**Kick-off: 96-well DNA binding filter plate**

Laboratories that purify DNA from many samples at once need a single-use plate with 96 small filter columns. Each column catches DNA from a salty sample, lets it be washed, and releases it into a receiver below. We plan 200,000 plates a year.

**Use**
- Each well holds 0.9 mL with at least 5 mm of dry wall above, and releases its DNA in no more than 100 µL.
- No liquid may pass round the filter or reach a neighbouring well.
- Fluids are water, salt solutions and ethanol. The plate is dried at 60 °C for 10 minutes. No adhesive may touch the sample.
- Unused wells are closed with adhesive foil.
- The user must see which way round the plate lies.
- Dry mass is at most 110 g.

**Equipment it must fit**
- Microplate outline: 127.76 x 85.48 mm, ±0.25. Wells at 9 mm pitch, the first centre 14.38 and 11.24 mm from the edges.
- Vacuum manifold: a flat gasket under the outline's edge, round a window of 76 x 112 mm. Suction is up to 0.68 bar below atmosphere. The receiver's rim stands 17 mm below the gasket, and the outlets must enter its wells by at least 5 mm.
- Centrifuge: the plate stands on a 44 mm high deep-well block, and the stack must stay under 85 mm. It spins at 5,600 g for 15 minutes and must survive blocked wells.
- Wells of receiver and block are 7.0 to 8.3 mm across, with walls of at least 0.7 mm.
- A robot grips the long sides with up to 10 N.

**Our shop**

We mould laboratory plastics in a clean room and buy filter media in. Our moulds open in a straight line, without side cores. Assembly has to be automatic: nobody can place parts in 96 wells by hand at this volume.

---

## What the loads come to

- **Vacuum:** 0.068 N/mm² on 127.76 x 85.48 mm is about 743 N, pressing the plate onto its gasket.
- **Blocked well in the centrifuge:** 0.9 g x 5,600 x 0.00981 is 49 N on one filter. The liquid stands about 19.4 mm above it, which gives 1.07 MPa.
- **Whole plate with every well blocked:** 94 g of plate and 86 g of liquid at 5,600 g press on the block with 9.9 kN.

## Keeping 96 samples apart

| Layout | Verdict |
|---|---|
| One filter sheet between two moulded halves | The sheet wicks sideways from well to well, and every well needs its own weld or glue line. |
| 96 loose columns in a frame | 96 more joints must be airtight under vacuum. |
| **One moulded body, separate filters in each well** | Chosen. No filter connects neighbours, and deck, skirt and tubes have no joints. |

## Reaching the receiver through the window

The gasket carries the outline's edge, and the receiver's rim is 17 mm lower. The outlets must therefore hang at least 22 mm below the gasket.

A deep skirt with the well floors at gasket level would need nozzles 22 mm long. At a mean bore of 1.3 mm each would hold 29 µL, a large part of a 100 µL release. Instead, the tubes themselves pass through the window. The skirt is 15 mm high, the plate 38 mm, and the tips hang 23 mm below the sealing edge. The outlet bore is then 7.1 mm long and holds about 9 µL.

The tubes span about 73.4 x 109.4 mm where they pass the gasket, so they clear the window by 1.3 mm a side.

Two corners at one short end have 8 mm chamfers to show the way round. Above about 10.5 mm, the sealing edge would reach the window's corner.

## Carrying the vacuum without breaking the seal

The tubes share walls, which makes the block a deep honeycomb. Twenty ribs, 1.1 mm thick at the free edge, carry its load to the skirt, about 37 N each. They meet the skirt 2 mm above its sealing edge, so only the flat 1.5 mm edge meets the gasket. Each rib turns down at its inner end and runs out in the groove between two tubes.

A solid filling between four tubes would be about 5 mm thick, slow to cool and prone to sinks. Square pockets from below core it out. The 77 pockets remove about 18 cm³, or 17 g; without them the plate would weigh about 111 g, with no room under the limit.

## Standing on a deep-well block

Pads 0.3 mm high lie under the shared walls, where the block's walls are. Air leaves through the gaps between them. The shallow cone under each floor is 6.2 mm across at the block's rim, so it enters a 7.0 mm well with 0.4 mm a side.

On 0.7 mm walls, with the plate centred or shifted, the pads have about 800 mm of contact length, or 560 mm². With every well blocked they bear 9.9 kN / 560 mm² = 18 MPa, against a yield of about 30 MPa for polypropylene. In 8.3 mm wells the plate can shift by about 1.05 mm both ways: a 2 mm pad would then cover only 0.3 mm of a 0.7 mm wall, and 9.9 kN / (800 x 0.3 mm²) = 41 MPa is past yield. To cover the whole wall, a pad needs 2 x 1.05 + 0.7 = 2.8 mm where it bears. The pads are 3 mm wide at the root and, after draft, 2.9 mm where they bear.

Pads of this width would meet at their corners and shut the air in. Each therefore stops 1.9 mm short of the point where the walls cross, which leaves gaps of about 0.6 mm between the corners. Pads and gaps must be tested under spin before release.

## Clamping the filter 29 mm down a narrow bore

| Way to hold it | Verdict |
|---|---|
| Welded ring | 96 welds per plate, at the bottom of bores about 8 mm wide. |
| Ring held by friction, depth set by the press | An error of 0.3 mm in stroke or plate flatness uses up the whole squeeze. |
| **Press ring between a shoulder and a lip** | Chosen. The moulded shoulder sets the squeeze, and the lip backs up the friction. |

Two glass-fibre discs of 0.65 mm make a 1.3 mm stack in a recess 1.0 mm deep. The ring lands on the shoulder and squeezes the rim by 0.3 mm, over a width of 0.5 mm. With felt that varies by 10 %, the squeeze stays between 0.17 and 0.43 mm. The discs are cut 7.3 mm for a 7.2 mm recess, so their edge touches the wall.

The ring is 7.8 mm across in a 7.7 mm band. The lip stands 0.05 mm proud, which the core pin can strip past at 1.3 % strain.

## Supporting the filter under spin

A 0.6 mm sintered frit lies flush with the seat. Across the open 5.2 mm funnel, it would see 1.24 x 1.07 x (2.6/0.6)² = 25 MPa; we expect it to bear about 4. Six radial ribs in the funnel leave a free circle of 1.9 mm at the centre, and the same sum gives about 3.3 MPa. The gaps between the ribs add a little to that, so it needs a test.

Discs and frit have a gross volume of about 71 µL, so 100 µL can wet them fully.

## Pieces, materials and processes

| Piece | Count | Material | Process | What it asks of the shape |
|---|---|---|---|---|
| Plate body | 1 | Medical polypropylene, natural | Injection moulding, six valve gates | Straight pull and draft; gates in 0.15 mm dimples below the foil's face |
| Retaining ring | 96 | Medical polypropylene, green | Injection moulding, multi-cavity | Same either way up, for bowl feeding; gate clear of the gripping band |
| Membrane disc | 192 | Glass fibre felt, 1 µm | Bought, punched | Plain circle |
| Frit | 96 | Sintered polyethylene, 20 µm | Bought, punched | Plain circle; its recess has a lead-in |

Polypropylene bears ethanol, salt and 60 °C, and is supple enough to strip over the lips. Each gate feeds the middle of its own 16 wells, away from the sealing edge. At 19.2 million rings a year, a multi-cavity tool is justified.

## Filling the wells

1. Let the body finish shrinking, and check that every outlet is open.
2. Stand it in a nest that carries the floors and clears the nozzles.
3. Place 96 frits, then two layers of discs.
4. Press in the rings with sprung punches until they land on their shoulders. The bore is free until about 6 mm above the lip.
5. Check by camera and airflow, then bag with the nozzles protected.

## Check against the brief

The model below has no mat to close the nozzles.

| Target | Verdict |
|---|---|
| Outline and well positions | Met in nominal size: 127.76 x 85.48 mm, 9 mm pitch, first centre 14.38 and 11.24 mm from the edges; moulded parts to be measured |
| 0.9 mL with 5 mm dry wall | Room met: about 9 mm dry; not met for holding, as a full well drips before suction |
| Release in 100 µL | To be tested |
| No flow round the filter or into neighbours | To be tested |
| Water, salt, ethanol, 60 °C | Met by the chosen materials, of which polyethylene melts first, at about 130 °C; ring hold after drying to be tested |
| No adhesive | Met: pressed rings alone hold the filters |
| Foil on unused wells | To be tested: the land between mouths is only 0.6 mm |
| Way round visible | Met: two chamfered corners |
| 110 g | Met: 94 g |
| Outlets 5 mm into the receiver | Met: 6 mm |
| 0.68 bar suction | To be tested; estimated stress about 8 MPa, at a rib's knee |
| Stack under 85 mm | Met: 44 + 31.1 = 75.1 mm |
| 5,600 g for 15 minutes with blocked wells | To be tested: about 18 MPa on the pads, even if the plate shifts in 8.3 mm wells, and about 3 MPa on the frit |
| Receiver wells of 7.0 to 8.3 mm | Met: 0.4 mm a side at 7.0 mm |
| 10 N grip | To be tested; estimated give 0.04 mm |
| 200,000 a year, straight-pull moulds, automatic assembly | Straight pull met: the lips are the only undercuts, and strip at 1.3 % strain. Assembly and volume not shown: 76.8 million small parts a year must be placed, and cycle times have to be worked out |

Weak spots that are still open:

- **Ring fit.** Ring and band may each come out up to 0.12 mm large. The smallest ring in the widest band has 0.02 mm of play. The lip still catches it by 0.08 mm on the diameter, but it can rise about 0.14 mm, which leaves 0.16 mm of squeeze, or 0.03 mm if the felt is 10 % thin. The limits must come below the 0.1 mm press, or rings and bodies be matched by lot.
- **Corners.** The skirt has no flange, and its two full corners have a 1 mm radius, sharper than the microplate standard. A nest cut closely to the standard's corners may foul. The radius must grow towards the standard's 3.18 mm, unless the buyer confirms that every nest clears it.
- **Nozzles.** They are the lowest points and have 0.75 mm walls. About 10 N from the side at the tip brings the root to yield, so the plate belongs on a block. The model has no guard or tray for them yet; one must be added, or the buyer asked whether a block is always at hand.
- **Dripping.** A full well has about 29 mm of head, or 0.28 kPa, and surface tension at a 1.2 mm outlet holds about 0.24 kPa of water. Slow dripping before suction is to be expected, more so with ethanol, and its rate needs a test. Before release the buyer must say whether a well may drip into its own receiver; if not, the nozzles need a mat that closes them until the plate goes onto the manifold.

design.py (build123d, millimetres) builds the pieces and their assembly, and ends with product, the parts list, where each made piece names the folder of its shop programs. Its other words: joins: how the copies of a body hold; order: each copy with the way it comes from, and how far; yearly: how many are made in a year; spec: the ratings, loads, sizes and flows of such a product; tolerances: datums, sizes and fits that matter, by piece.

FILE: design.py
"""96-well DNA binding plate: a moulded body with a frit, two membrane discs and a retaining ring in each well."""
from math import radians, tan

from build123d import *


# Well grid, centred on the footprint (ANSI/SLAS 4: A1 lies 14.38 and 11.24 from the edges)
PITCH = 9
ROWS, COLUMNS = 8, 12
SPAN_X, SPAN_Y = (ROWS - 1) * PITCH, (COLUMNS - 1) * PITCH

# Deck and skirt; the nozzle tips stand on z = 0
WIDTH, LENGTH = 85.48, 127.76  # ANSI/SLAS 1 footprint, at the skirt's sealing edge
HEIGHT = 38
SKIRT_HEIGHT = 15
SKIRT_Z = HEIGHT - SKIRT_HEIGHT
KEY_CHAMFER = 8  # on both corners of one short end
CORNER_R = 1
INNER_CORNER_R = 0.6
DECK_EDGE_R = 0.4
WALL = 1.5  # skirt and deck
DECK_UNDER, DECK_MIDDLE = HEIGHT - WALL, HEIGHT - WALL / 2
ROOT_BLEND = 0.3  # where tubes and ribs meet the deck
DRAFT = 0.6

# Gate dimples in the deck, one in the middle of each 4 x 4 wells, below the face that takes the foil
GATE_PITCH, GATE_ROWS, GATE_COLUMNS = 4 * PITCH, ROWS // 4, COLUMNS // 4
DIMPLE_D, DIMPLE_DEPTH = 2.6, 0.15

# Ribs from the skirt into every second groove between the outer tubes
RIB_PITCH = 2 * PITCH
END_RIBS, SIDE_RIBS = 4, 6
RIB_THICK = 1.1  # at the free edge
RIB_SETBACK = 2  # above the sealing edge, clear of the gasket
KNEE, KNEE_R = 6.5, 3  # so far from the outer wells' centre line the free edge turns down
TAIL_DROP = 10  # and runs out in the groove, which spreads the vacuum's load into the tubes

# Tubes, which share their walls, and nozzles
TUBE_D = 10.1  # at the floor
FLOOR_Z = 7.2
FLOOR_EDGE_R = 0.4
COLLAR_D, COLLAR_HEIGHT = 7.8, 0.9  # shallow cone under the funnel, which drops into the block's well
NOZZLE_TIP_D, NOZZLE_ROOT_D = 2.7, 2.9
NOZZLE_BREAK = 0.2
NOZZLE_FLARE = 0.3  # chamfer between nozzle and collar
POCKET, POCKET_R = 3.2, 0.5  # square pocket that cores out the room between four tubes
PAD_WIDTH, PAD_HEIGHT = 3, 0.3  # under each shared wall: the plate stands on these, and air leaves the block between them
PAD_END = 1  # reach of the outermost pads past the outer wells' centre line, short of the floor's rounded edge
PAD_GAP = 3.8  # square kept free where the walls cross, so that the pads' corners leave room for the air
PAD_Z = FLOOR_Z - PAD_HEIGHT

# Membrane of binder-free glass microfibre, on a frit of sintered polyethylene
RECESS_D = 7.2  # the room for the discs, inside the ring's shoulder
DISC_D, DISC_THICK = RECESS_D + 0.1, 0.65  # cut oversize, so that the edge presses on the wall
LAYERS = 2
RIM_SQUEEZE = 0.3  # of the stack, once the ring is down on its shoulder
FRIT_D, FRIT_THICK = 6, 0.6

# Inside of a well, from the mouth down
MOUTH_D = 8.2
MOUTH_LEAD, MOUTH_FLARE = 0.5, 0.1  # depth and width; a wider one would take the foil's land between the wells
GRIP_D = 7.7  # parallel band that grips the ring
LIP, LIP_RAMP = 0.05, 0.6  # bead that closes over the ring, and its lead-in
LIP_CATCH = 0.2  # height of the flanks at both ends of the band, which meet the ring's chamfers
SEAT_Z = 8.2  # solid land under the membrane's rim
SHOULDER_Z = SEAT_Z + LAYERS * DISC_THICK - RIM_SQUEEZE  # stops the ring
FRIT_Z = SEAT_Z - FRIT_THICK  # the frit lies flush with the seat
RECESS_FLARE, FRIT_FLARE = 0.03, 0.1  # draft a side, in the discs' recess and in the frit's
FUNNEL_D, FUNNEL_DEPTH = 5.2, 0.5
THROAT_D, OUTLET_D = 1.4, 1.2
SUPPORTS, SUPPORT_WIDTH, SUPPORT_START = 6, 0.7, 0.85  # radial ribs that carry the frit, at their foot
SMALL_DRAFT = 10  # of supports, pads and dimples

# Retaining ring, the same either way up
RING_PRESS = 0.1  # interference on the diameter
RING_D, RING_BORE, RING_HEIGHT = GRIP_D + RING_PRESS, 6, 2
RING_LIMITS = [0, 0.12]  # on RING_D: plus, like those of the band that grips it, so that a lot keeps the interference
RING_LEAD, RING_EASE = 0.3, 0.1  # height and width of its four chamfers
LIP_Z = SHOULDER_Z + RING_HEIGHT

# Ratings
GRAMS = 94
GRAVITY = 0.0098  # N a gram
FILL_ML, RCF = 0.9, 5600  # working fill of a well, and top spin in g
VACUUM = 0.68  # bar below atmosphere
GASKET_SQUEEZE = 0.3  # warp taken up and manifold gasket dented, when the plate is pressed on
GRIP_GIVE = 0.04  # of both skirt walls together, under a squeeze of 10 N

WELLS = GridLocations(PITCH, PITCH, ROWS, COLUMNS).locations
GATES = GridLocations(GATE_PITCH, GATE_PITCH, GATE_ROWS, GATE_COLUMNS).locations


def skirt_form(inset=0):
    """The solid that deck and skirt enclose: to their outside, or so far within it."""
    with BuildPart() as form:
        with BuildSketch(Plane.XY.offset(SKIRT_Z)) as outline:
            Rectangle(WIDTH, LENGTH)
            chamfer(outline.vertices().group_by(Axis.Y)[-1], KEY_CHAMFER)
            if inset:
                offset(amount=-inset, kind=Kind.INTERSECTION)
            fillet(outline.vertices(), INNER_CORNER_R if inset else CORNER_R)
        extrude(amount=SKIRT_HEIGHT - inset, taper=DRAFT)
        fillet(form.edges().group_by(Axis.Z)[-1], DECK_EDGE_R)
    return form.part


def tube_form():
    """Outside of one tube with its floor, collar and nozzle, up into the deck."""
    tip = (NOZZLE_TIP_D / 2, 0)
    root = (NOZZLE_ROOT_D / 2, FLOOR_Z - COLLAR_HEIGHT)
    edge = (TUBE_D / 2, FLOOR_Z)
    top = (TUBE_D / 2 + (DECK_UNDER - FLOOR_Z) * tan(radians(DRAFT)), DECK_UNDER)
    brim = top[0] + 2 * ROOT_BLEND
    with BuildPart() as form:
        with BuildSketch(Plane.XZ) as half:
            Polygon((0, 0), tip, root, (COLLAR_D / 2, FLOOR_Z), edge, top, (brim, DECK_UNDER), (brim, DECK_MIDDLE), (0, DECK_MIDDLE), align=None)
            fillet(half.vertices().sort_by_distance(edge)[0], FLOOR_EDGE_R)
            for corner, size in (tip, NOZZLE_BREAK), (root, NOZZLE_FLARE), (top, ROOT_BLEND):
                chamfer(half.vertices().sort_by_distance(corner)[0], size)
        revolve(axis=Axis.Z)
    return form.part


def pocket_form():
    """The room between four tubes, open downward."""
    with BuildPart() as form:
        with BuildSketch(Plane.XY.offset(PAD_Z)):
            Rectangle(POCKET, POCKET, rotation=45)
        extrude(amount=DECK_UNDER - PAD_Z, taper=DRAFT)
        fillet(form.edges().group_by(Axis.Z)[1], POCKET_R)
    return form.part


def pad_form():
    """The stand-offs: low strips under the shared walls, parted into pads wherever the walls cross."""
    with BuildPart() as form:
        with BuildSketch():
            with GridLocations(PITCH, 0, ROWS - 1, 1):
                Rectangle(PAD_WIDTH, SPAN_Y + 2 * PAD_END)
            with GridLocations(PITCH, PITCH, ROWS - 1, COLUMNS - 1):
                Rectangle(PAD_GAP, PAD_GAP, mode=Mode.SUBTRACT)
        extrude(amount=PAD_HEIGHT, taper=SMALL_DRAFT)
        with BuildSketch():
            with GridLocations(0, PITCH, 1, COLUMNS - 1):
                Rectangle(SPAN_X + 2 * PAD_END, PAD_WIDTH)
            with GridLocations(PITCH, PITCH, ROWS - 1, COLUMNS - 1):
                Rectangle(PAD_GAP, PAD_GAP, mode=Mode.SUBTRACT)
        extrude(amount=PAD_HEIGHT, taper=SMALL_DRAFT)
    return Pos(Z=FLOOR_Z) * Rot(X=180) * form.part


def well_form():
    """The room in one well: outlet, ribbed funnel, recesses for frit and discs, the ring's band and lip, bore and mouth."""
    with BuildPart() as form:
        with BuildSketch(Plane.XZ):
            Polygon(
                (0, 0),
                (OUTLET_D / 2, 0),
                (THROAT_D / 2, FRIT_Z - FUNNEL_DEPTH),
                (FUNNEL_D / 2, FRIT_Z),
                (FRIT_D / 2, FRIT_Z),
                (FRIT_D / 2 + FRIT_FLARE, SEAT_Z),
                (RECESS_D / 2 - RECESS_FLARE, SEAT_Z),
                (RECESS_D / 2, SHOULDER_Z),
                (GRIP_D / 2 - LIP, SHOULDER_Z),
                (GRIP_D / 2, SHOULDER_Z + LIP_CATCH),
                (GRIP_D / 2, LIP_Z - LIP_CATCH),
                (GRIP_D / 2 - LIP, LIP_Z),
                (GRIP_D / 2, LIP_Z + LIP_RAMP),
                (MOUTH_D / 2, HEIGHT - MOUTH_LEAD),
                (MOUTH_D / 2 + MOUTH_FLARE, HEIGHT),
                (0, HEIGHT),
                align=None,
            )
        revolve(axis=Axis.Z)
        with BuildSketch(Plane.XY.offset(FRIT_Z - FUNNEL_DEPTH)):
            with PolarLocations(SUPPORT_START, SUPPORTS):
                Rectangle(FRIT_D / 2 - SUPPORT_START, SUPPORT_WIDTH, align=(Align.MIN, Align.CENTER))
        extrude(amount=FUNNEL_DEPTH, taper=SMALL_DRAFT, mode=Mode.SUBTRACT)
    return form.part


def dimple_form():
    with BuildPart() as form:
        with BuildSketch(Plane.XY.offset(HEIGHT)):
            Circle(DIMPLE_D / 2)
        extrude(amount=-DIMPLE_DEPTH, taper=SMALL_DRAFT)
    return form.part


def rib_form(span, across):
    """One rib along +y, from the outer wells' centre line into the skirt wall."""
    start, end = span / 2, (across - WALL) / 2
    low = SKIRT_Z + RIB_SETBACK
    tail, knee = low - TAIL_DROP, (start + KNEE, low)
    edge = RIB_THICK / 2 - TAIL_DROP * tan(radians(DRAFT))
    root = edge + (DECK_UNDER - tail) * tan(radians(DRAFT))
    brim = root + 2 * ROOT_BLEND
    with BuildPart() as form:
        with BuildSketch(Plane.XZ.offset(-start)) as section:
            Polygon((0, tail), (edge, tail), (root, DECK_UNDER), (brim, DECK_UNDER), (brim, DECK_MIDDLE), (0, DECK_MIDDLE), align=None)
            fillet(section.vertices().sort_by_distance((root, DECK_UNDER))[0], ROOT_BLEND)
            mirror(about=Plane.YZ)
        extrude(amount=start - end)
        with BuildSketch(Plane.YZ) as below:
            Polygon((start, tail), (end, tail), (end, low), knee, align=None)
            fillet(below.vertices().sort_by_distance(knee)[0], KNEE_R)
        extrude(amount=brim, both=True, mode=Mode.SUBTRACT)
    return form.part


def closed_body():
    """Deck, skirt, ribs and the cored block of tubes, before the wells are opened."""
    outside, inside, tube, pocket = skirt_form(), skirt_form(WALL), tube_form(), pocket_form()
    pads, dimple = pad_form(), dimple_form()
    end_rib, side_rib = rib_form(SPAN_Y, LENGTH), rib_form(SPAN_X, WIDTH).rotate(Axis.Z, -90)
    with BuildPart() as body:
        add(outside)
        add(inside, mode=Mode.SUBTRACT)
        with Locations(GATES):
            add(dimple, mode=Mode.SUBTRACT)
        with PolarLocations(0, 2):
            with GridLocations(RIB_PITCH, 0, END_RIBS, 1):
                add(end_rib)
            with GridLocations(0, RIB_PITCH, 1, SIDE_RIBS):
                add(side_rib)
        with BuildSketch(Plane.XY.offset(FLOOR_Z)):
            Rectangle(SPAN_X, SPAN_Y)
        extrude(amount=DECK_MIDDLE - FLOOR_Z)
        with Locations(WELLS):
            add(tube)
        add(pads)
        with GridLocations(PITCH, PITCH, ROWS - 1, COLUMNS - 1):
            add(pocket, mode=Mode.SUBTRACT)
    return body.part


def make_plate_body():
    closed, well = closed_body(), well_form()
    with BuildPart() as body:
        add(closed)
        with Locations(WELLS):
            add(well, mode=Mode.SUBTRACT)
    return body.part


def make_membrane_disc():
    with BuildPart() as disc:
        with BuildSketch():
            Circle(DISC_D / 2)
        extrude(amount=DISC_THICK)
    return disc.part


def make_frit():
    with BuildPart() as frit:
        with BuildSketch():
            Circle(FRIT_D / 2)
        extrude(amount=FRIT_THICK)
    return frit.part


def make_retaining_ring():
    with BuildPart() as ring:
        with BuildSketch():
            Circle(RING_D / 2)
            Circle(RING_BORE / 2, mode=Mode.SUBTRACT)
        extrude(amount=RING_HEIGHT)
        for face in ring.faces().filter_by(Axis.Z):
            chamfer(face.edges(), RING_EASE, RING_LEAD, reference=face)
    return ring.part


if __name__ == "__main__":
    body, frit, disc, ring = make_plate_body(), make_frit(), make_membrane_disc(), make_retaining_ring()
    assembly = Compound(children=[
        Location((0, 0, 0)) * body,  # Plate body-1
        *[well * Pos(Z=FRIT_Z) * frit for well in WELLS],  # Frit
        *[well * Pos(Z=SEAT_Z + layer * DISC_THICK) * disc for layer in range(LAYERS) for well in WELLS],  # Membrane disc
        *[well * Pos(Z=SHOULDER_Z) * ring for well in WELLS],  # Retaining ring
    ])

BODY = "Plate body-1"
FRITS = [f"Frit-{n + 1}" for n in range(len(WELLS))]
RINGS = [f"Retaining ring-{n + 1}" for n in range(len(WELLS))]
DISC_LAYERS = [[f"Membrane disc-{layer * len(WELLS) + n + 1}" for n in range(len(WELLS))] for layer in range(LAYERS)]

GRIP_AT = [WIDTH / 2, 0, HEIGHT - SKIRT_HEIGHT / 2]  # middle of a long skirt wall
DECK_AT = [0, 0, HEIGHT]
WEIGHT = round(GRAMS * GRAVITY, 1)
AIR_LOAD = round(VACUUM / 10 * WIDTH * LENGTH)
RIB_FOOT = [(END_RIBS - 1) * RIB_PITCH / 2, (WALL - LENGTH) / 2, SKIRT_Z]  # the sealing edge under the rib that bears most
WELL_X, WELL_Y = SPAN_X / 2, -SPAN_Y / 2  # a corner well

product = {
    "name": "96-well DNA binding filter plate",
    "yearly": 200000,
    "pieces": {
        # Unpigmented polypropylene, milky and translucent rather than clear
        "Plate body": {"folder": "plate_body", "material": "PP medical", "finish": "#dcdcda frosted clear plastic"},
        "Retaining ring": {"folder": "retaining_ring", "material": "PP medical", "finish": "#27663f plastic"},
        # Wet-laid borosilicate microfibre, bought as sheet and punched to size at assembly
        "Membrane disc": {"bought": f"glass microfibre filter membrane, 1 um, disc {DISC_D:.1f} x {DISC_THICK}", "material": "glass fibre felt", "finish": "white felt", "grams": 0.006},
        # Carries the membrane across the funnel and keeps its fibres out of the eluate
        "Frit": {"bought": f"sintered polyethylene frit, 20 um, disc {FRIT_D} x {FRIT_THICK}", "material": "HDPE", "finish": "white plastic", "grams": 0.01},
    },
    "joins": [[ring, BODY, "press"] for ring in RINGS],  # between shoulder and lip; discs and frit are shut in under it
    "tolerances": {"Retaining ring": {"features": [{"at": [RING_D / 2, 0, RING_HEIGHT / 2], "size": RING_LIMITS}]}},
    "order": [
        {"put": [BODY]},
        *[{"put": copies, "from": [0, 0, 1], "travel": HEIGHT - FRIT_Z + 2} for copies in [FRITS, *DISC_LAYERS, RINGS]],
    ],
    "spec": {
        "size": [WIDTH, LENGTH, HEIGHT],
        "grams": GRAMS,
        "mates": [[BODY, "wells 96"], [BODY, "pitch 9"], [BODY, "SBS plate"]],  # of the SBS plate only the footprint: no flange, and sharper corners
        "wetted": [BODY, RINGS[0], FRITS[0], DISC_LAYERS[0][0], DISC_LAYERS[1][0]],
        "meets": ["water", "ethanol"],
        "range_c": [4, 70],
        "rcf": RCF,
        "bar": VACUUM,  # suction under the plate, not pressure in it, here and in the flow
        "flows": [{"of": "water", "bar": VACUUM, "in": [WELL_X, WELL_Y, HEIGHT - 1], "out": [WELL_X, WELL_Y, 0.5], "bore": OUTLET_D}],
        "loads": [
            {"on": BODY, "newtons": AIR_LOAD, "way": [0, 0, -1]},  # the air on the deck, under vacuum
            {"on": BODY, "newtons": round(AIR_LOAD / (2 * (END_RIBS + SIDE_RIBS))), "way": [0, 0, 1], "at": RIB_FOOT},  # the gasket's answer, under each rib
            {"on": DISC_LAYERS[-1][0], "newtons": round(FILL_ML * RCF * GRAVITY), "way": [0, 0, -1]},  # the fill of a clogged well at full spin; an open one has drained long before
        ],
        "acts": [
            {"act": "plate grip", "mate": "plate gripper", "from": 0, "to": GRIP_GIVE, "grip": BODY, "at": GRIP_AT,
             "by": ["skirt walls, backed by their ribs"], "curve": [[0, 0], [GRIP_GIVE, 10]], "source": "worked"},
            {"act": "lift", "mate": "bench", "from": 0, "to": 30, "grip": BODY, "at": GRIP_AT,
             "by": ["weight"], "curve": [[0, WEIGHT], [30, WEIGHT]], "source": "worked"},
            # The nest is the top of a vacuum manifold
            {"act": "plate in nest", "mate": "vacuum manifold", "from": 0, "to": SKIRT_Z + GASKET_SQUEEZE, "grip": BODY, "at": DECK_AT,
             "by": ["the manifold's gasket under the skirt's edge"], "curve": [[0, -WEIGHT], [SKIRT_Z, -WEIGHT], [SKIRT_Z + GASKET_SQUEEZE, 20]], "source": "estimated"},
            {"act": "lift off the vented manifold", "mate": "vacuum manifold", "from": 0, "to": SKIRT_Z + 2, "grip": BODY, "at": GRIP_AT,
             "by": ["weight", "the gasket's cling"], "curve": [[0, WEIGHT], [GASKET_SQUEEZE, 3], [1, WEIGHT], [SKIRT_Z + 2, WEIGHT]], "source": "estimated"},
            # The foil is the user's own and is not drawn: this is the hand that holds the plate by its skirt against the peel
            {"act": "seal peel", "mate": "adhesive foil over unused wells", "from": 0, "to": SPAN_Y + PITCH, "grip": BODY, "at": GRIP_AT,
             "by": ["adhesive"], "curve": [[0, 0], [3, 12], [PITCH, 7], [SPAN_Y, 7], [SPAN_Y + PITCH, 0]], "source": "estimated"},
            {"act": "set on a deep-well block", "mate": "96 deep-well block", "from": 0, "to": PAD_Z, "grip": BODY, "at": GRIP_AT,
             "by": ["weight", "the pads landing on the block"], "curve": [[0, -WEIGHT], [PAD_Z - 0.1, -WEIGHT], [PAD_Z, 2]], "source": "worked"},
        ],
    },
}
